We supply door hardware to a builder of small two-seat cars, whose next model needs a door check. It must hold the door part open, stop it at full opening and help it shut.

1. Volume: 40,000 a year. One part number must serve left and right doors.
2. Holding: at least two part-open positions. Leaving one should take 10 to 40 N at the door's edge, 0.95 m from the hinge.
3. Closing: draw the door toward its latch over at least the last 5 degrees.
4. Stop: end the swing between 50 degrees, for easy entry, and 68 degrees, where the door meets the wing. The stop must bear 350 N at the door's edge.
5. Pillar side: an 8 mm pin, 94.3 mm from the hinge axis, in a fork 22.5 mm wide inside. Doors are set up or down by as much as 1.5 mm when hung.
6. Door side: two M8 screws. The inner panel isn't tooled yet, so their seats can go where you need them.
7. Room in the door: 150 mm long, 85 mm high and 80 mm deep. Moving parts may reach 60 mm deeper.
8. Mass: 0.7 kg at most.
9. Duty: 50,000 openings without regreasing, in damp and dust, from -30 to 80 °C.
10. Cost: 7 euros at most, assembled.

We run presses, welding, injection moulding, CNC machining and assembly lines. Regular suppliers do castings, forgings, sintered parts, cold heading, springs, rubber, heat treatment and plating.

**Design reasoning**

## What the door asks

The stop sets the strength. 350 N at 0.95 m is 333 Nm about the hinge; I rate the check at 400 N, or 380 Nm. The holds set the springs: 10 to 40 N at the edge is 9.5 to 38 Nm. Closing is the delicate job, because friction in the check works against its own pull.

## A lobed arm between two rollers

An arm pinned to the pillar runs into the door. One edge is smooth and rolls on a fixed guide roller. The other has lobes, and a roller on a sprung lever drops into the notches between them.

| Choice | Alternative | Why it loses |
|---|---|---|
| Rollers on sleeves | Sliding shoes | With 250 N on each edge and friction of 0.1, shoes drag 0.1 × 250 × (0.070 + 0.088) = 4 Nm. That is more than the closing pull of about 3 Nm. Rollers cut the drag to 4.45/7.5 of that, 2.3 Nm |
| Two extension springs beside the lever | A torsion spring round the lever's pivot | The arm's end passes the pivot rivet with 2 mm to spare, so no coil fits round it between the cheeks |
| Two springs | One spring of double force on one side | 206 N acting 30 mm off the middle twists the lever with 6 Nm |
| Hook on the arm as the stop | Separate stop and rubber buffer | More pieces against a 7 euro limit |

Springs on both sides and both screws on the middle plane let the same check be turned over for the other door.

## Tracks drawn about the hinge

The smooth edge is an arc of 70 mm radius about the door's hinge, so the guide roller's centre can stay fixed and its force has no moment on the door. Sixty degrees of swing gives 73 mm of stroke. An edge at 50 mm would bring the hook in to about 80 mm and raise its load from 3.8 to 4.8 kN.

The arm is about 18.3 mm wide at its three notches and 25 mm at the crests, a lift of about 7 mm. The notches hold the door 19, 37 and 54 degrees from shut. The last crest comes about 10 degrees before shut; from there a long ramp draws the door in. At shut the roller is still short of the ramp's foot. Its force passes about 14 mm from the hinge axis: 235 N × 14 mm is about 3 Nm.

## Springs that reach past the arm

Each spring has 2.1 mm wire, 15 mm outside diameter and 18.5 coils, which gives 4.9 N/mm. In the middle notch it is stretched 20.9 mm and pulls 103 N. The pair acts 51 mm from the pivot, so the roller presses with 2 × 103 × 51/41.5 = 253 N. At full lift each pulls 147 N, and the coils see 8 × 147 × 12.9/(π × 2.1³) × 1.25 = 650 MPa.

## A stop that can't push the lever aside

The stop lands on a roller that is free to swing, so a plain shoulder could lift it out. The arm's end is therefore a hook whose seat closes round the roller. The load then runs along the lever, through its pivot, 99 mm from the hinge axis: 380 Nm/0.099 m = 3.8 kN. Balancing the arm about its eye puts 3.0 kN on the guide roller and 5.3 kN on the pillar pin.

- The hook's neck is about 9 mm deep and 12 mm thick, and the load passes 6.3 mm from its middle: 3,800 × 6.3/(12 × 9²/6) = 148 MPa in bending.
- Roller pins and pivot rivet, 5.8 mm at their thinnest loaded section, shear at 3,800/(2 × 26.4) = 72 MPa.
- The lever's sides carry 1.9 kN each through about 17 mm² beside the roller pin's hole: 112 MPa.

## One frame, one roller set used twice

The bracket is one folded blank: an end wall and two cheeks, 35 mm over the outside. The lever's fork, 26 mm wide, swings between them. Joggled ears step in 4.5 mm a side, so the guide roller sits in the same 21 mm gap as the lever's. Both places take the same roller, sleeve and pin. Two flaps fold over each other and are spot-welded, which closes the frame to a box.

Each sleeve is 0.3 mm shorter than its gap. Riveting the pin draws the sheet onto the sleeve, and the roller keeps 0.5 mm of end play. The rollers are 17 mm long for a 12 mm arm, so with a door hung 1.5 mm high or low the arm's full width still lies on them.

## Pieces and processes

| Piece | Material | Process | What it asks of the shape |
|---|---|---|---|
| Bracket | S355, 2.5 mm | Progressive die, spot weld, zinc | 2 mm bend radii, reliefs beside flaps, 0.2 mm play in facing holes |
| Lever | S355, 2.5 mm | Progressive die, zinc | 2 mm bend radii, 0.2 mm play in facing holes; drawn collars centre it |
| Cam arm | 42CrMo4 | Drop-forged, hardened and tempered, tracks and eye cut in one set-up, phosphated and oiled | 5° draft, 1.2 mm stock on the tracks |
| Rollers (2) | 16MnCr5 | Turned, knurled, case-hardened, zinc | Chamfered ends, grease groove |
| Sleeves (2) | 16MnCr5 | Cold-extruded, case-hardened, ground | Plain tube |
| Roller pins (2), pivot rivet | 23MnB4 | Cold-headed, zinc | Hollow, soft tail to roll over |
| Springs (2) | Spring steel | Coiled, zinc | Open loops |

A blanked arm would need a bush welded on, because the eye is 22 mm long and the arm 12 mm thick. At 40,000 a year a forging die pays, and the eye comes with the arm.

## Bought nuts, and what the door must provide

An M8 weld nut (DIN 929) sits inside the end wall and an M8 flanged weld nut (DIN 977) under the flaps. The door must give the flaps a raised pad no wider than the bracket, and their screw a 24 mm washer to span the 20 mm opening. Neither screw may reach more than 14 mm into the bracket.

## Order of assembly

1. Weld flaps and nuts, then plate the bracket.
2. Pack the guide roller's groove with grease; fit it with its sleeve between the ears and rivet the pin.
3. Grease the second roller and rivet it into the lever in the same way.
4. Grease the arm's tracks, lay the arm in, then set the lever astride it.
5. Push the greased pivot rivet through and roll its end.
6. Hook the springs on the bracket's tabs and stretch them onto the lever.

## Check against the brief

| Need | Verdict |
|---|---|
| 1. Both doors | Met: turned over |
| 2. Holds | Three positions, two asked, met. Force estimated at 17 to 27 N without friction, to be tested |
| 3. Closing pull | To be tested. The ramp pulls over about 10 degrees, but at shut its 3 Nm stands against 2.3 Nm of drag; if that is too little, the ramp must end steeper |
| 4. Stop | 60 degrees, within 50 to 68, met. Strength to be tested: at 380 Nm the ears are estimated at 70% of their plastic limit, with local yielding at a slot corner |
| 5. Pillar | Met: 8.1 mm bore, 94.3 mm from the hinge, 22 mm eye. With the door set 1.5 mm off, the arm's side stands 7.5 mm from the rollers' middle, and their face reaches 8.1 mm; play in eye, roller and lever can carry the track's edge a few tenths of a millimetre past that, at little loss of contact |
| 6. Door screws | Met: two M8, with the conditions above |
| 7. Room | Met: about 135 × 75 × 70 mm in 150 × 85 × 80 mm; at shut the arm reaches about 47 mm deeper, of 60 allowed |
| 8. Mass | Met: 0.62 kg of 0.7 |
| 9. Duty | To be tested. Zinc and grease serve it, but the grease has still to be chosen for -30 to 80 °C. The spring loops, at about 1,230 MPa, are the likely limit; their fatigue must be worked out for 300,000 lifts, six per opening and closing |
| 10. Cost | Not costed; quotes must be set against the 7 euros. Pressings, headed pins and the shared roller set serve it |

These weak spots remain, and the middle three stay open:

- The widest hold is at 54 degrees, which is modest for getting in and out.
- There is no buffer, so a door flung open hard can exceed 380 Nm. The carmaker has still to say how hard; a rubber buffer, not in the model yet, may be needed.
- The knurled hard rollers will print the softer arm. If the holds fade in the duty test, its tracks need induction hardening.
- Nothing seals the mechanism. If dust or damp spoils the grease in that test, a cover must be added.
- Only the pillar fork locates the arm sideways; the check's own fork leaves it 4.5 mm a side.

design.py (build123d, millimetres) builds the pieces and their assembly, and ends with product, the parts list, where each made piece names the folder of its shop programs. Its other words: bodies: what moves as one, the first standing still; joins: how the copies of a body hold; joints: a tree, each at 0 in the pose drawn; holds_by: the pair that keeps a setting, or hand, or load; stops: copies that meet at the end of a range; couples: gears, screws, belts and cables; followers: pushed along until they touch; springs: their two ends; order: each copy with the way it comes from, and how far; show: about six seconds of the product at work; stands: false if it is held, hung or bolted down; mounted: what a wall, door or bench holds; set: formed after fitting; part_of: the larger machine; yearly: how many are made in a year; spec: the ratings, loads, sizes and flows of such a product.

FILE: design.py
"""Car door check: a lobed arm runs between a fixed roller and a roller on a sprung lever."""
from math import acos, atan2, cos, degrees, dist, radians, sin, tan

from build123d import *


def polar(origin, length, angle):
    return origin[0] + length * cos(radians(angle)), origin[1] + length * sin(radians(angle))


def bearing(a, b):
    return degrees(atan2(b[1] - a[1], b[0] - a[0]))


def frame(origin, angle):
    """Gives the place that lies u along and v across a slanted line."""
    return lambda u, v: polar(polar(origin, u, angle), v, angle + 90)


# Places are (x, z) from the lever's pivot; angles run anticlockwise, seen from the front.
PIVOT, PIVOT_HEIGHT = (0, 0), 9.7
SHEET, BEND_R, CORNER_R = 2.5, 2, 1.25
BEND_OUT = BEND_R + SHEET
FORK_WIDTH = 26  # over the lever's sides, and over the guide roller's ears
FORK_GAP = FORK_WIDTH - 2 * SHEET
PIN_HOLE, PIVOT_HOLE, PIN_PLAY = 6, 7, 0.2

# Rollers; their fine knurl is made but drawn smooth
ROLLER_D, ROLLER_LENGTH, ROLLER_CHAMFER = 15, 17, 0.4
ROLLER_BORE, GREASE_D, GREASE_WIDTH = 9, 9.8, 4  # a groove in the bore stores grease
# Each roller turns on a hard, ground sleeve, which slips into the fork; setting the pin draws the fork onto it
SLEEVE_D, SLEEVE_LENGTH, SLEEVE_CHAMFER = ROLLER_BORE - 0.1, FORK_GAP - 0.3, 0.3
ROLLER_HUB_D, ROLLER_HUB_R, ROLLER_SPAN = 12, 0.6, SLEEVE_LENGTH - 0.5  # hubs keep the knurl off the sheet
TRACK_R = 70  # the arm's smooth edge
DOOR_AXIS = (-107, 41)  # the door's hinge, taken as the centre of the smooth edge
GUIDE = polar(DOOR_AXIS, TRACK_R - ROLLER_D / 2, -2)
LEVER_LENGTH, LEVER_ANGLE = 43, 105
DETENT = polar(PIVOT, LEVER_LENGTH, LEVER_ANGLE)

# Bracket
WIDTH, BOTTOM = 35, -5.5
BULGE_HALF, BULGE_APEX, BULGE_R = 10, -14.5, 14
CHEEK_HOLES = [((19, 6.5), 10), ((-13.5, 9.5), 9.5), ((-35.5, 12.5), 19), ((-59.5, 10.3), 14.5)]
WALL, WALL_LEAN, WALL_HEIGHT = (31.5, 9), 20, 24  # the middle of the end wall's outer face
WAIST_AT, WAIST_R, CHIN_AT, CHIN_R, DROOP_X, DROOP_R = -21.5, 28, -9.4, 15, -62, 100
SLOPE = 33  # of flaps, ears and tabs, whose sizes run along and across it from the guide roller
FLAP_AT, FLAP_LENGTH, FLAP_TOP, FLAP_OPENING = -27, 28, 1.5, 20
FLAP_HIGH, FLAP_LOW = FLAP_AT + FLAP_LENGTH / 2, FLAP_AT - FLAP_LENGTH / 2
REAR_FLAP_END = 13  # the front flap is folded down on the rear one, and spot-welded to it
SPOT_AT, SPOT_D, SPOT_DEPTH = (FLAP_LOW + 5, 10), 6, 0.15  # the electrode's dent
EAR_R, SHOULDER, SHOULDER_FOOT, SHOULDER_R = 7.5, 10, -19, 5
JOG_AT, JOG_ANGLE = -5.6, 50
JOG_FLAT = ((WIDTH - FORK_WIDTH) / 2 - (2 * BEND_R + SHEET) * (1 - cos(radians(JOG_ANGLE)))) / sin(radians(JOG_ANGLE))
JOG_FOOT = JOG_AT - (2 * BEND_R + SHEET) * sin(radians(JOG_ANGLE)) - JOG_FLAT * cos(radians(JOG_ANGLE))
TAB_TOP, TAB_END, TAB_TIP, TAB_ROOT, LIP_END, LIP_Y = -5.5, -65, -59.5, -53.5, -45, 21
RELIEF = 1.5  # slots reach so far past a bend

# Weld nuts for the M8 door screws, which reach 14 at most into the bracket. The front flap sits on a raised pad of the door,
# no wider than the bracket, and its screw has a 24 mm washer (ISO 7093) that spans the opening
THREAD, PITCH, NUT_HOLE = 8, 1.25, 10.5
NUT_AF, NUT_HEIGHT, COLLAR_D, COLLAR_LENGTH = 14, 5.8, NUT_HOLE - 0.1, 0.7  # DIN 929, in the end wall
FLANGE_D, FLANGE_THICKNESS, FLANGE_NUT_AF, FLANGE_NUT_HEIGHT = 22.5, 2.5, 13, 9.2  # DIN 977, wider than the flap's opening
NUT_PIP, FLANGE_PIP, PIP_HEIGHT = (6.2, 1.5, 3), (9, 3.5, 6), 0.1  # weld projections, melted down: radius, width, length

# Lever; a horn's sizes run along and across its bend from the detent roller
LEVER_R, FOOT_R, CROWN, CROWN_R, THROAT_X, THROAT_R = 6.5, 7, 4.5, 6, 1.9, 8
HEEL_X, HEEL_BOTTOM, HEEL_TOP, PEAK, PEAK_HALF, PEAK_R = 13.5, -FOOT_R, 18, 31, 7.5, 3
HEEL_HOLE, HEEL_HOLE_Z = 10, 13.5  # lightening hole
HUB_HEIGHT = 1.7  # drawn collars centre the lever between the cheeks
HORN_ANGLE, HORN_TOP, HORN_BACK, HORN_FRONT, HORN_TAPER, NECK_R = 45, 11.5, -5.5, 4, 1.5, 3

# Springs, each hooked in a seat near the tip of a tab and of a horn
SPRING_Y, TIP_Y, SEAT_DEPTH = 30, 34, 1.5
WIRE, SPRING_D, COILS, SPRING_FREE, LOOP_GAP = 2.1, 15, 18.5, 73, 6

# Arm: forged to size, but for its two tracks and the eye's ends and bore
ARM_THICKNESS, EYE, EYE_D, EYE_LENGTH, NECK_D = 12, (-59.5, 122.5), 16, 22, 15
BOSS_FOOT, BOSS_SKIRT, BOSS_BLEND, BOSS_EDGE_R = (7, 7.5), (14, 4), 3, 1  # the eye's boss: radius and height
EYE_BORE, EYE_CHAMFER = 8.1, 0.3  # for the 8 mm pillar pin
STOCK, DRAFT, FORGED_R = 1.2, 5, 2
NOTCH_R, KNEE_R, KNEE_ANGLE, HEEL_ANGLE = 8.5, 4, 47, -29
RAMP, RAMP_R, RAMP_STOCK = (-17, 113), 28, 1.5  # its stock runs out toward the neck
HOOK_TIP, HOOK_TIP_R = (-11.5, -6.5), 2.5  # it passes the pivot rivet by 2
LOBE_ARCS = [  # centre and radius, hollow ones negative, joined by tangents
    (HOOK_TIP, HOOK_TIP_R),
    ((-14, 3.5), -ROLLER_D / 2 - 0.1),  # the hook's seat, set deep to close round the detent roller and stop the door
    ((-14.5, 12.5), -NOTCH_R),  # third notch
    ((-18.5, 28.5), 5.5),
    (polar(DETENT, NOTCH_R - ROLLER_D / 2, bearing(DOOR_AXIS, DETENT)), -NOTCH_R),  # second notch
    ((-19.5, 55.5), 7),
    ((-14.5, 71), -9),  # first notch
    ((-25.5, 82.5), 3.5),
    (RAMP, -RAMP_R),  # closing ramp
    (EYE, EYE_D / 2 + 0.5),  # the cut fades into the neck, and ends clear of the eye
]
LOBE_ENDS = (-90, 40)  # the way that the cut faces where it ends, at the hook and at the eye
FORGED_ARCS = [
    (EYE, NECK_D / 2),
    (polar(DOOR_AXIS, TRACK_R - STOCK + KNEE_R, KNEE_ANGLE), KNEE_R),
    (DOOR_AXIS, STOCK - TRACK_R),  # smooth edge
    (polar(DOOR_AXIS, TRACK_R - STOCK + KNEE_R, HEEL_ANGLE), KNEE_R),
    ((-20, 16), 25),  # back of the stop hook
    (polar(HOOK_TIP, STOCK, 50), HOOK_TIP_R + STOCK / 2),
    *[(centre, r + STOCK) for centre, r in LOBE_ARCS[1:-2]],
    (polar(RAMP, RAMP_STOCK, 90), -RAMP_R),
]

# Semi-tubular pins
PIN_D, PIN_HEAD_D, HEAD_HEIGHT, HEAD_R, UNDER_HEAD_R = PIN_HOLE - PIN_PLAY, 7.2, 1.5, 0.5, 0.2
RIVET_D, RIVET_HEAD_D = PIVOT_HOLE - PIN_PLAY, 10  # its shoulder bears on the front cheek and leaves the lever free
HOLLOW_D, HOLLOW_DEPTH, HOLLOW_CONE, CURL_D, CURL_HEIGHT, CURL_R = 4.2, 1.5, 0.8, 8.6, 1.2, 1
LEAD_IN = 0.3  # on the tail, before it is rolled over

slope, wall, bar, horn = frame(GUIDE, SLOPE), frame(WALL, WALL_LEAN), frame(PIVOT, LEVER_ANGLE), frame(DETENT, HORN_ANGLE)
SPRING_TAIL = slope(TAB_END + SEAT_DEPTH - WIRE / 2, TAB_TOP - SHEET / 2)
SPRING_HEAD = horn(HORN_FRONT - HORN_TAPER - SEAT_DEPTH + WIRE / 2, HORN_TOP - SHEET / 2)
SPRING_LENGTH = dist(SPRING_TAIL, SPRING_HEAD)


def side_plane(origin, angle):
    """A side view whose x runs along a slanted line."""
    return Plane((origin[0], 0, origin[1]), (cos(radians(angle)), 0, sin(radians(angle))), (0, -1, 0))


def face_plane(origin, angle, v):
    """The face that stands v across a slanted line: x along the line, y through the product."""
    side = side_plane(origin, angle)
    return Plane(side.origin + side.y_dir * v, side.x_dir, side.y_dir)


def end_plane(origin, angle, u):
    """The section u along a slanted line: x through the product, y across the line."""
    side = side_plane(origin, angle)
    return Plane(side.origin + side.x_dir * u, (0, 1, 0), side.x_dir)


def outline(corners):
    """A face from corners (x, y) or (x, y, radius)."""
    with BuildSketch(mode=Mode.PRIVATE) as sketch:
        with BuildLine():
            Polyline([c[:2] for c in corners], close=True)
        make_face()
        for x, y, radius in (c for c in corners if len(c) == 3):
            fillet(sketch.vertices().sort_by_distance((x, y, 0))[0], radius)
    return sketch.sketch


def bend_section(y, v, turn):
    """A square bend from an upright sheet, whose outside is at y, into one whose top is at v."""
    with BuildSketch(mode=Mode.PRIVATE) as sketch:
        with Locations((y + turn * BEND_OUT, v - BEND_OUT)):
            Circle(BEND_OUT)
            Circle(BEND_R, mode=Mode.SUBTRACT)
            Rectangle(BEND_OUT, BEND_OUT, align=(Align.MAX if turn > 0 else Align.MIN, Align.MIN), mode=Mode.INTERSECT)
    return sketch.sketch


def web_section(width):
    """The web of a U with its two bends; its outside is at x = 0."""
    with BuildSketch(mode=Mode.PRIVATE) as sketch:
        RectangleRounded(width, width, BEND_OUT, align=(Align.MAX, Align.CENTER))
        offset(amount=-SHEET, mode=Mode.SUBTRACT)
        Rectangle(BEND_OUT, width, align=(Align.MAX, Align.CENTER), mode=Mode.INTERSECT)
    return sketch.sketch


def spring_seat(edge, inward):
    """Corners of a round-bottomed vee in an edge, from the tip toward the root."""
    half = SEAT_DEPTH + CORNER_R * tan(radians(22.5))
    return [(edge, SPRING_Y + half, CORNER_R), (edge + inward * half, SPRING_Y, CORNER_R), (edge, SPRING_Y - half, CORNER_R)]


def flap_top(side):
    return FLAP_TOP if side < 0 else FLAP_TOP - SHEET


def flap_corners(side):
    """Side -1 is the front; y is measured toward the flap's own cheek."""
    root, end = WIDTH / 2 - BEND_OUT, -WIDTH / 2 if side < 0 else -REAR_FLAP_END
    return [(FLAP_HIGH, root), (FLAP_HIGH, end, CORNER_R), (FLAP_LOW, end, CORNER_R), (FLAP_LOW, root)]


def cheek_edges(side):
    """A cheek's outline in four runs from the end wall round to it again; ear, flap and tab stand between them."""
    flap, tab, slot = flap_top(side) - BEND_OUT, TAB_TOP - BEND_OUT, JOG_FOOT - RELIEF
    return (
        [wall(-BEND_OUT, WALL_HEIGHT / 2), (*wall(WAIST_AT, WALL_HEIGHT / 2), WAIST_R),
         (*slope(SHOULDER, SHOULDER_FOOT), SHOULDER_R), slope(SHOULDER, JOG_FOOT)],
        [slope(-EAR_R, JOG_FOOT), (*slope(-EAR_R, slot), CORNER_R), (*slope(FLAP_HIGH, slot), CORNER_R), slope(FLAP_HIGH, flap)],
        [slope(FLAP_LOW, flap), (*slope(FLAP_LOW, tab - RELIEF), CORNER_R), (*slope(LIP_END, tab - RELIEF), CORNER_R), slope(LIP_END, tab)],
        [slope(TAB_END, tab), (*slope(TAB_END, tab - SHEET), BEND_R), (DROOP_X, BOTTOM, DROOP_R),
         (-BULGE_HALF, BOTTOM, CORNER_R), (0, BULGE_APEX, BULGE_R), (BULGE_HALF, BOTTOM, CORNER_R),
         (*wall(CHIN_AT, -WALL_HEIGHT / 2), CHIN_R), wall(-BEND_OUT, -WALL_HEIGHT / 2)],
    )


def cheek_holes(side):
    return [*CHEEK_HOLES, (PIVOT, PIN_HOLE if side < 0 else PIVOT_HOLE)]


EAR_CORNERS = [(SHOULDER, JOG_AT), (EAR_R - 1, EAR_R, EAR_R), (-EAR_R, EAR_R, EAR_R), (-EAR_R, JOG_AT)]
TAB_CORNERS = [(LIP_END, WIDTH / 2 + BEND_R), (LIP_END, LIP_Y, CORNER_R), (TAB_ROOT, LIP_Y, CORNER_R), (TAB_TIP, TIP_Y, CORNER_R),
               (TAB_END, TIP_Y, CORNER_R), *spring_seat(TAB_END, 1), (TAB_END, WIDTH / 2 + BEND_R)]


def make_bracket():
    half = WIDTH / 2
    with BuildPart() as bracket:
        # End wall
        with BuildSketch(face_plane(WALL, WALL_LEAN, 0)):
            add(web_section(WIDTH))
        extrude(amount=WALL_HEIGHT / 2, both=True)
        for side in (-1, 1):
            # Cheek
            with BuildSketch(Plane.XZ.offset(-side * (half - SHEET / 2))):
                add(outline(sum(cheek_edges(side), [])))
                for place, d in cheek_holes(side):
                    with Locations(place):
                        Circle(d / 2, mode=Mode.SUBTRACT)
            extrude(amount=SHEET / 2, both=True)
            # Joggled ear for the guide roller
            with BuildSketch(end_plane(GUIDE, SLOPE, -EAR_R)):
                with BuildLine():
                    r = BEND_R + SHEET / 2
                    foot = JernArc((side * (half - SHEET / 2), JOG_FOOT), (0, 1), r, side * JOG_ANGLE)
                    ramp = PolarLine(foot @ 1, JOG_FLAT, 90 + side * JOG_ANGLE)
                    JernArc(ramp @ 1, ramp % 1, r, -side * JOG_ANGLE)
                trace(line_width=SHEET)
            extrude(amount=EAR_R + SHOULDER)
            with BuildSketch(side_plane(GUIDE, SLOPE).offset(-side * (FORK_WIDTH - SHEET) / 2)):
                add(outline(EAR_CORNERS))
                Circle(PIN_HOLE / 2, mode=Mode.SUBTRACT)
            extrude(amount=SHEET / 2, both=True)
            # Mounting flap
            with BuildSketch(end_plane(GUIDE, SLOPE, FLAP_LOW)):
                add(bend_section(side * half, flap_top(side), -side))
            extrude(amount=FLAP_LENGTH)
            with BuildSketch(face_plane(GUIDE, SLOPE, flap_top(side))):
                add(outline([(u, side * y, *r) for u, y, *r in flap_corners(side)]))
            extrude(amount=-SHEET)
            # Spring tab
            with BuildSketch(end_plane(GUIDE, SLOPE, TAB_END)):
                add(bend_section(side * (half - SHEET), TAB_TOP, side))
            extrude(amount=LIP_END - TAB_END)
            with BuildSketch(face_plane(GUIDE, SLOPE, TAB_TOP)):
                add(outline([(u, side * y, *r) for u, y, *r in TAB_CORNERS]))
            extrude(amount=-SHEET)
        # Opening in the front flap
        with BuildSketch(face_plane(slope(FLAP_AT, 0), SLOPE, FLAP_TOP)):
            Circle(FLAP_OPENING / 2)
        extrude(amount=-SHEET, mode=Mode.SUBTRACT)
        # Spot weld from flap to flap
        with BuildSketch(face_plane(GUIDE, SLOPE, FLAP_TOP)):
            with Locations(SPOT_AT):
                Circle(SPOT_D / 2)
        extrude(amount=-SPOT_DEPTH, mode=Mode.SUBTRACT)
        # Holes for the weld nuts, in the end wall and the rear flap
        for seat in (end_plane(WALL, WALL_LEAN, 0), face_plane(slope(FLAP_AT, 0), SLOPE, flap_top(1))):
            with BuildSketch(seat):
                Circle(NUT_HOLE / 2)
            extrude(amount=-SHEET, mode=Mode.SUBTRACT)
    return bracket.part


HORN_ROOT = HORN_TOP - BEND_OUT
HORN_CORNERS = [(HORN_FRONT, FORK_WIDTH / 2 + BEND_R), *spring_seat(HORN_FRONT - HORN_TAPER, -1)[::-1],
                (HORN_FRONT - HORN_TAPER, TIP_Y, CORNER_R), (HORN_BACK + HORN_TAPER, TIP_Y, CORNER_R), (HORN_BACK, FORK_WIDTH / 2 + BEND_R)]
SIDE_EDGES = (  # from the heel round to it again; the horn stands between the two runs
    [(HEEL_X - BEND_OUT, HEEL_TOP), (THROAT_X, HEEL_TOP, THROAT_R), (*bar(LEVER_LENGTH + CROWN, -LEVER_R), CROWN_R),
     (*horn(HORN_FRONT, HORN_ROOT - 2), NECK_R), horn(HORN_FRONT, HORN_ROOT)],
    [horn(HORN_BACK, HORN_ROOT), (*horn(HORN_BACK, HORN_ROOT - 4), NECK_R),
     (-FOOT_R / tan(radians(LEVER_ANGLE / 2)), HEEL_BOTTOM, FOOT_R), (HEEL_X - BEND_OUT, HEEL_BOTTOM)],
)
PEAK_CORNERS = [(PEAK_HALF, HEEL_TOP, CORNER_R), (0, PEAK, PEAK_R), (-PEAK_HALF, HEEL_TOP, CORNER_R)]


def make_lever():
    half = FORK_WIDTH / 2
    with BuildPart() as lever:
        # Side, with a collar round the pivot
        with BuildSketch(Plane.XZ.offset(-half)):
            add(outline(sum(SIDE_EDGES, [])))
            Circle(PIVOT_HOLE / 2, mode=Mode.SUBTRACT)
            with Locations(DETENT):
                Circle(PIN_HOLE / 2, mode=Mode.SUBTRACT)
        extrude(amount=SHEET)
        with BuildSketch(Plane.XZ.offset(-half)):
            Circle((PIVOT_HOLE + SHEET) / 2)
            Circle(PIVOT_HOLE / 2, mode=Mode.SUBTRACT)
        extrude(amount=-HUB_HEIGHT)
        # Spring horn
        with BuildSketch(end_plane(DETENT, HORN_ANGLE, HORN_BACK)):
            add(bend_section(half - SHEET, HORN_TOP, 1))
        extrude(amount=HORN_FRONT - HORN_BACK)
        with BuildSketch(face_plane(DETENT, HORN_ANGLE, HORN_TOP)):
            add(outline(HORN_CORNERS))
        extrude(amount=-SHEET)
        mirror(about=Plane.XZ)
        # Heel
        with BuildSketch(Plane((HEEL_X, 0, HEEL_BOTTOM))):
            add(web_section(FORK_WIDTH))
        extrude(amount=HEEL_TOP - HEEL_BOTTOM)
        with BuildSketch(Plane.YZ.offset(HEEL_X)):
            flat = half - BEND_OUT
            add(outline([(flat, 0), (flat, HEEL_TOP), *PEAK_CORNERS, (-flat, HEEL_TOP), (-flat, 0)]))
        extrude(amount=-SHEET)
        with BuildSketch(Plane.YZ.offset(HEEL_X)):
            with Locations((0, HEEL_HOLE_Z)):
                Circle(HEEL_HOLE / 2)
        extrude(amount=-SHEET, mode=Mode.SUBTRACT)
    return lever.part


def tangent(arc, onward):
    """The way that the outline faces between two of its arcs."""
    (a, ra), (b, rb) = arc, onward
    return bearing(a, b) - degrees(acos(round((ra - rb) / dist(a, b), 9)))


def arc_path(arcs, ends):
    """Start, end and signed radius of each arc, anticlockwise round the arm."""
    ways = [ends[0], *map(tangent, arcs, arcs[1:]), ends[1]]
    return [(polar(centre, r, first), polar(centre, r, last), r) for (centre, r), first, last in zip(arcs, ways, ways[1:])]


def arc_outline(path, corners=()):
    """A face from arcs joined by lines, closed through the corners."""
    with BuildSketch(mode=Mode.PRIVATE) as sketch:
        with BuildLine():
            for (start, end, r), (onward, *_) in zip(path, path[1:]):
                RadiusArc(start, end, -r)
                if dist(end, onward) > 0.001:
                    Line(end, onward)
            start, end, r = path[-1]
            RadiusArc(start, end, -r)
            Polyline(end, *corners, path[0][0])
        make_face()
    return sketch.sketch


def arm_forging():
    """The arm as forged, lying flat, with stock on its tracks and on the eye's ends."""
    top, closing = EYE_LENGTH / 2 + STOCK, tangent(FORGED_ARCS[-1], FORGED_ARCS[0])
    shape = arc_outline(arc_path(FORGED_ARCS, (closing, closing)))
    section, eye_axis = Plane((*EYE, 0), (1, 0, 0), (0, -1, 0)), Axis((*EYE, 0), (0, 0, 1))
    with BuildPart(mode=Mode.PRIVATE) as boss:
        # Skirt, within the neck's flanks
        with BuildSketch(section):
            add(outline([(0, 0), (BOSS_SKIRT[0], 0), BOSS_SKIRT, (*BOSS_FOOT, BOSS_BLEND), (BOSS_FOOT[0], EYE_LENGTH / 2), (0, EYE_LENGTH / 2)]))
        revolve(axis=eye_axis)
        extrude(shape, top, taper=DRAFT, mode=Mode.INTERSECT)
        # Eye
        with BuildSketch(section):
            add(outline([(0, 0), (EYE_D / 2, 0), (EYE_D / 2 - top * tan(radians(DRAFT)), top, BOSS_EDGE_R), (0, top)]))
        revolve(axis=eye_axis)
    with BuildPart(mode=Mode.PRIVATE) as forging:
        extrude(shape, ARM_THICKNESS / 2, taper=DRAFT)
        fillet(forging.edges().group_by(Axis.Z)[-1], FORGED_R)
        add(boss.part)
        mirror(about=Plane.XY)
    return forging.part


def make_cam_arm():
    lobes = arc_path(LOBE_ARCS, LOBE_ENDS)
    with BuildPart() as arm:
        add(arm_forging())
        # Smooth and lobed tracks
        with BuildSketch():
            with Locations(DOOR_AXIS):
                Circle(TRACK_R)
            add(arc_outline(lobes, [(0, EYE[1]), (0, HOOK_TIP[1] - HOOK_TIP_R)]))
        extrude(amount=EYE_LENGTH, both=True, mode=Mode.SUBTRACT)
        # Eye
        split(bisect_by=Plane.XY.offset(EYE_LENGTH / 2), keep=Keep.BOTTOM)
        split(bisect_by=Plane.XY.offset(-EYE_LENGTH / 2), keep=Keep.TOP)
        with Locations(EYE):
            Cylinder(EYE_BORE / 2, EYE_LENGTH, mode=Mode.SUBTRACT)
        chamfer([e for e in arm.edges().filter_by(GeomType.CIRCLE) if abs(e.radius - EYE_BORE / 2) < 0.001], EYE_CHAMFER)
    return arm.part


def make_roller():
    with BuildPart() as roller:
        Cylinder(ROLLER_D / 2, ROLLER_LENGTH)
        chamfer(roller.edges().filter_by(GeomType.CIRCLE), ROLLER_CHAMFER)
        Cylinder(ROLLER_HUB_D / 2, ROLLER_SPAN)
        fillet(roller.edges(Select.NEW), ROLLER_HUB_R)
        Hole(ROLLER_BORE / 2)
        Cylinder(GREASE_D / 2, GREASE_WIDTH, mode=Mode.SUBTRACT)
    return roller.part


def make_sleeve():
    with BuildPart() as sleeve:
        Cylinder(SLEEVE_D / 2, SLEEVE_LENGTH)
        Hole(PIN_HOLE / 2)
        chamfer(sleeve.edges().filter_by(GeomType.CIRCLE), SLEEVE_CHAMFER)
    return sleeve.part


def weld_nut_body(across_flats, height, pip_r, pip_width, pip_length):
    """A hexagon that stands on three weld projections."""
    with BuildPart(mode=Mode.PRIVATE) as body:
        with BuildSketch(Plane.XY.offset(PIP_HEIGHT)):
            RegularPolygon(across_flats / 2, 6, major_radius=False)
        extrude(amount=height - PIP_HEIGHT)
        with BuildSketch():
            with PolarLocations(pip_r, 3):
                Rectangle(pip_width, pip_length)
        extrude(amount=PIP_HEIGHT)
    return body.part

def make_weld_nut():
    with BuildPart() as nut:
        add(weld_nut_body(NUT_AF, NUT_HEIGHT, *NUT_PIP))
        with BuildSketch(Plane.XY.offset(PIP_HEIGHT)):
            Circle(COLLAR_D / 2)
        extrude(amount=-PIP_HEIGHT - COLLAR_LENGTH)
        Hole(THREAD / 2)
    return nut.part


def make_flange_nut():
    with BuildPart() as nut:
        add(weld_nut_body(FLANGE_NUT_AF, FLANGE_NUT_HEIGHT, *FLANGE_PIP))
        with BuildSketch(Plane.XY.offset(PIP_HEIGHT)):
            Circle(FLANGE_D / 2)
        extrude(amount=FLANGE_THICKNESS)
        Hole(THREAD / 2)
    return nut.part


def rivet(grip, head_d, body_d, tail=0):
    """A semi-tubular pin with its end rolled over; or, given a tail's length."""
    top = [(0, HEAD_HEIGHT), (head_d / 2, HEAD_HEIGHT, HEAD_R), (head_d / 2, 0), (body_d / 2, 0, UNDER_HEAD_R)]
    shoulder = [(body_d / 2, SHEET - grip), (PIN_D / 2, SHEET - grip)] if body_d > PIN_D else []
    straight = [(PIN_D / 2, LEAD_IN - grip - tail), (PIN_D / 2 - LEAD_IN, -grip - tail), (HOLLOW_D / 2, -grip - tail)]
    rolled = [(PIN_D / 2, -grip), (CURL_D / 2, -grip), (CURL_D / 2, -grip - CURL_HEIGHT, CURL_R), (HOLLOW_D / 2, -grip - CURL_HEIGHT, CURL_R)]
    hollow = [(HOLLOW_D / 2, HOLLOW_DEPTH - grip), (0, HOLLOW_DEPTH + HOLLOW_CONE - grip)]
    with BuildPart() as pin:
        with BuildSketch(Plane.XZ):
            add(outline(top + shoulder + (straight if tail else rolled) + hollow))
        revolve(axis=Axis.Z)
    return pin.part


def make_roller_pin():
    return rivet(FORK_WIDTH, PIN_HEAD_D, PIN_D)


def make_pivot_rivet():
    return rivet(WIDTH, RIVET_HEAD_D, RIVET_D)


def make_spring():
    # The coil is drawn as a tube, open at its ends where the loops pass round tab and horn
    with BuildPart() as spring:
        with BuildSketch():
            Circle(SPRING_D / 2)
            Circle(SPRING_D / 2 - WIRE, mode=Mode.SUBTRACT)
        extrude(amount=SPRING_LENGTH)
        with Locations((0, 0, 0), (0, 0, SPRING_LENGTH)):
            Box(LOOP_GAP, SPRING_D, 2 * (SPRING_D - WIRE), mode=Mode.SUBTRACT)
    return spring.part


def at(place, y=0):
    return place[0], y, place[1] + PIVOT_HEIGHT


if __name__ == "__main__":
    roller, sleeve, roller_pin, spring = make_roller(), make_sleeve(), make_roller_pin(), make_spring()
    spring_turn = (0, 90 - bearing(SPRING_TAIL, SPRING_HEAD), 180)
    assembly = Compound(children=[
        Location(at(PIVOT)) * make_bracket(),  # Bracket-1
        Location(at(wall(-SHEET, 0)), (0, -90 - WALL_LEAN, 0)) * make_weld_nut(),  # Weld nut-1
        Location(at(slope(FLAP_AT, flap_top(1) - SHEET)), (0, 180 - SLOPE, 0)) * make_flange_nut(),  # Flange nut-1
        Location(at(PIVOT), (90, 0, 0)) * make_cam_arm(),  # Cam arm-1
        Location(at(PIVOT)) * make_lever(),  # Lever-1
        Location(at(PIVOT, WIDTH / 2), (-90, 0, 0)) * make_pivot_rivet(),  # Pivot rivet-1
        *[Location(at(place), (90, 0, 0)) * roller for place in (GUIDE, DETENT)],  # Roller
        *[Location(at(place), (90, 0, 0)) * sleeve for place in (GUIDE, DETENT)],  # Sleeve
        *[Location(at(place, -FORK_WIDTH / 2), (90, 0, 0)) * roller_pin for place in (GUIDE, DETENT)],  # Roller pin
        *[Location(at(SPRING_TAIL, y), spring_turn) * spring for y in (-SPRING_Y, SPRING_Y)],  # Spring
    ])

# The ramp draws the door in all the way to SHUT, where the car's latch holds it.
# The notches hold it at -18 degrees, at 0 and at LAST_NOTCH; the hook stops it at OPEN.
SHUT, LAST_NOTCH, OPEN = -37, 17.4, 22.8
FRONT, REAR, UP = [0, -1, 0], [0, 1, 0], [0, 0, 1]


def way(angle):
    return [cos(radians(angle)), 0, sin(radians(angle))]


def bought_nut(name, height):
    """Bought bare, and plated with the bracket."""
    return {"bought": name, "material": "cold-heading steel C10C", "finish": "#9a9270 zinc steel",
            "threads": [{"male": False, "d": THREAD, "pitch": PITCH, "from": [0, 0, PIP_HEIGHT], "to": [0, 0, height]}]}


product = {
    "name": "Car door check",
    "yearly": 40000,
    "part_of": "car door",
    "stands": False,
    "mounted": ["Bracket-1"],  # the arm's eye is held too, by a pin on the pillar
    "pieces": {  # the pressings are of the cold-forming grade S355MC
        "Bracket": {"folder": "bracket", "material": "structural steel S355", "finish": "#9a9270 zinc steel"},
        "Weld nut": bought_nut("hexagon weld nut DIN 929 M8", NUT_HEIGHT),
        "Flange nut": bought_nut("flanged weld nut DIN 977 M8", FLANGE_NUT_HEIGHT),
        "Cam arm": {"folder": "cam_arm", "material": "alloy steel 42CrMo4", "finish": "#857e7a steel"},
        "Lever": {"folder": "lever", "material": "structural steel S355", "finish": "#b4965e zinc steel"},
        "Pivot rivet": {"folder": "pivot_rivet", "material": "bolt steel 23MnB4", "finish": "zinc steel", "set": True},
        "Roller": {"folder": "roller", "material": "case-hardening steel 16MnCr5", "finish": "#96785e zinc steel"},
        "Sleeve": {"folder": "sleeve", "material": "case-hardening steel 16MnCr5", "finish": "blackened steel"},
        "Roller pin": {"folder": "roller_pin", "material": "bolt steel 23MnB4", "finish": "zinc steel", "set": True},
        "Spring": {"folder": "spring", "material": "spring steel", "finish": "zinc steel"},
    },
    "bodies": {"bracket": ["Bracket-1"], "arm": ["Cam arm-1"], "lever": ["Lever-1", "Sleeve-2", "Roller pin-2"],
               "guide roller": ["Roller-1"], "detent roller": ["Roller-2"]},
    # The nuts are projection-welded; the spot weld from flap to flap is the bracket's own seam.
    "joins": [["Weld nut-1", "Bracket-1", "weld"], ["Flange nut-1", "Bracket-1", "weld"],
              ["Roller pin-1", "Bracket-1", "stake"], ["Pivot rivet-1", "Bracket-1", "stake"], ["Roller pin-2", "Lever-1", "stake"]],
    "joints": [
        # This is the car's door hinge: the arm itself floats between the rollers and can rock about its eye
        {"name": "door", "type": "hinge", "on": "bracket", "moves": "arm", "at": at(DOOR_AXIS), "axis": FRONT,
         "range": [SHUT, OPEN], "holds_by": ["Roller-2", "Cam arm-1"]},
        # The range is the swing that the lobes give; the lever has no stops of its own there
        {"name": "lever", "type": "hinge", "on": "bracket", "moves": "lever", "at": at(PIVOT), "axis": FRONT, "range": [-10.5, 2]},
        {"name": "guide", "type": "hinge", "on": "bracket", "moves": "guide roller", "at": at(GUIDE), "axis": FRONT},
        {"name": "detent", "type": "hinge", "on": "lever", "moves": "detent roller", "at": at(DETENT), "axis": FRONT},
    ],
    "stops": [{"joint": "door", "at": OPEN, "between": ["Cam arm-1", "Roller-2"]}],
    "followers": [{"joint": "lever", "between": ["Roller-2", "Cam arm-1"], "toward": 1}],
    # The guide roller runs inside the hollow smooth edge, so it turns the same way as the arm.
    # Both rollers only idle, pressed on the arm by the springs, and the detent roller's ratio changes over the lobes
    "couples": [{"follows": "guide", "drive": "door", "ratio": 2 * TRACK_R / ROLLER_D, "between": ["Roller-1", "Cam arm-1"], "friction": True},
                {"follows": "detent", "drive": "door", "between": ["Roller-2", "Cam arm-1"], "friction": True}],
    "springs": [{"copy": f"Spring-{n}", "from": ["bracket", at(SPRING_TAIL, y)], "to": ["lever", at(SPRING_HEAD, y)]}
                for n, y in ((1, -SPRING_Y), (2, SPRING_Y))],
    "order": [
        {"put": ["Bracket-1"]},
        {"put": ["Weld nut-1"], "from": way(WALL_LEAN + 180), "travel": 20},
        {"put": ["Flange nut-1"], "from": way(SLOPE - 90), "travel": 35},
        # Each roller's groove is packed with grease before its sleeve goes in; pivot and tracks are greased as they are fitted.
        {"group": "guide", "steps": [{"put": ["Roller-1"]}, {"put": ["Sleeve-1"], "from": FRONT, "travel": 25}]},
        {"put": ["@guide"], "from": UP, "travel": 25},
        {"put": ["Roller pin-1"], "from": FRONT, "travel": 35},
        {"put": ["Cam arm-1"], "path": [[12, 0, 0], [0, 0, 70]]},
        {"group": "lever", "steps": [
            {"put": ["Roller-2"]}, {"put": ["Sleeve-2"], "from": FRONT, "travel": 25},
            {"put": ["Lever-1"], "from": way(LEVER_ANGLE + 180), "travel": 30},
            {"put": ["Roller pin-2"], "from": FRONT, "travel": 35}]},
        {"put": ["@lever"], "path": [[6, 0, 0], [0, 0, 45]]},
        {"put": ["Pivot rivet-1"], "from": REAR, "travel": 45},
        # Each spring is hooked on its tab, then stretched over the horn's tip in a fixture
        {"put": ["Spring-1"], "from": FRONT, "travel": 20},
        {"put": ["Spring-2"], "from": REAR, "travel": 20},
    ],
    "show": [{"move": {"door": LAST_NOTCH}, "seconds": 1.2}, {"move": {"door": SHUT}, "seconds": 3}, {"move": {"door": 0}, "seconds": 2}],
    "spec": {"size": [133, 75, 140], "grams": 620, "mates": [["Weld nut-1", "M8"], ["Flange nut-1", "M8"]],
             "loads": [{"joint": "door", "newton_metres": 380}]},  # 400 N on the door, against the stop: 5.3 kN at the eye
}
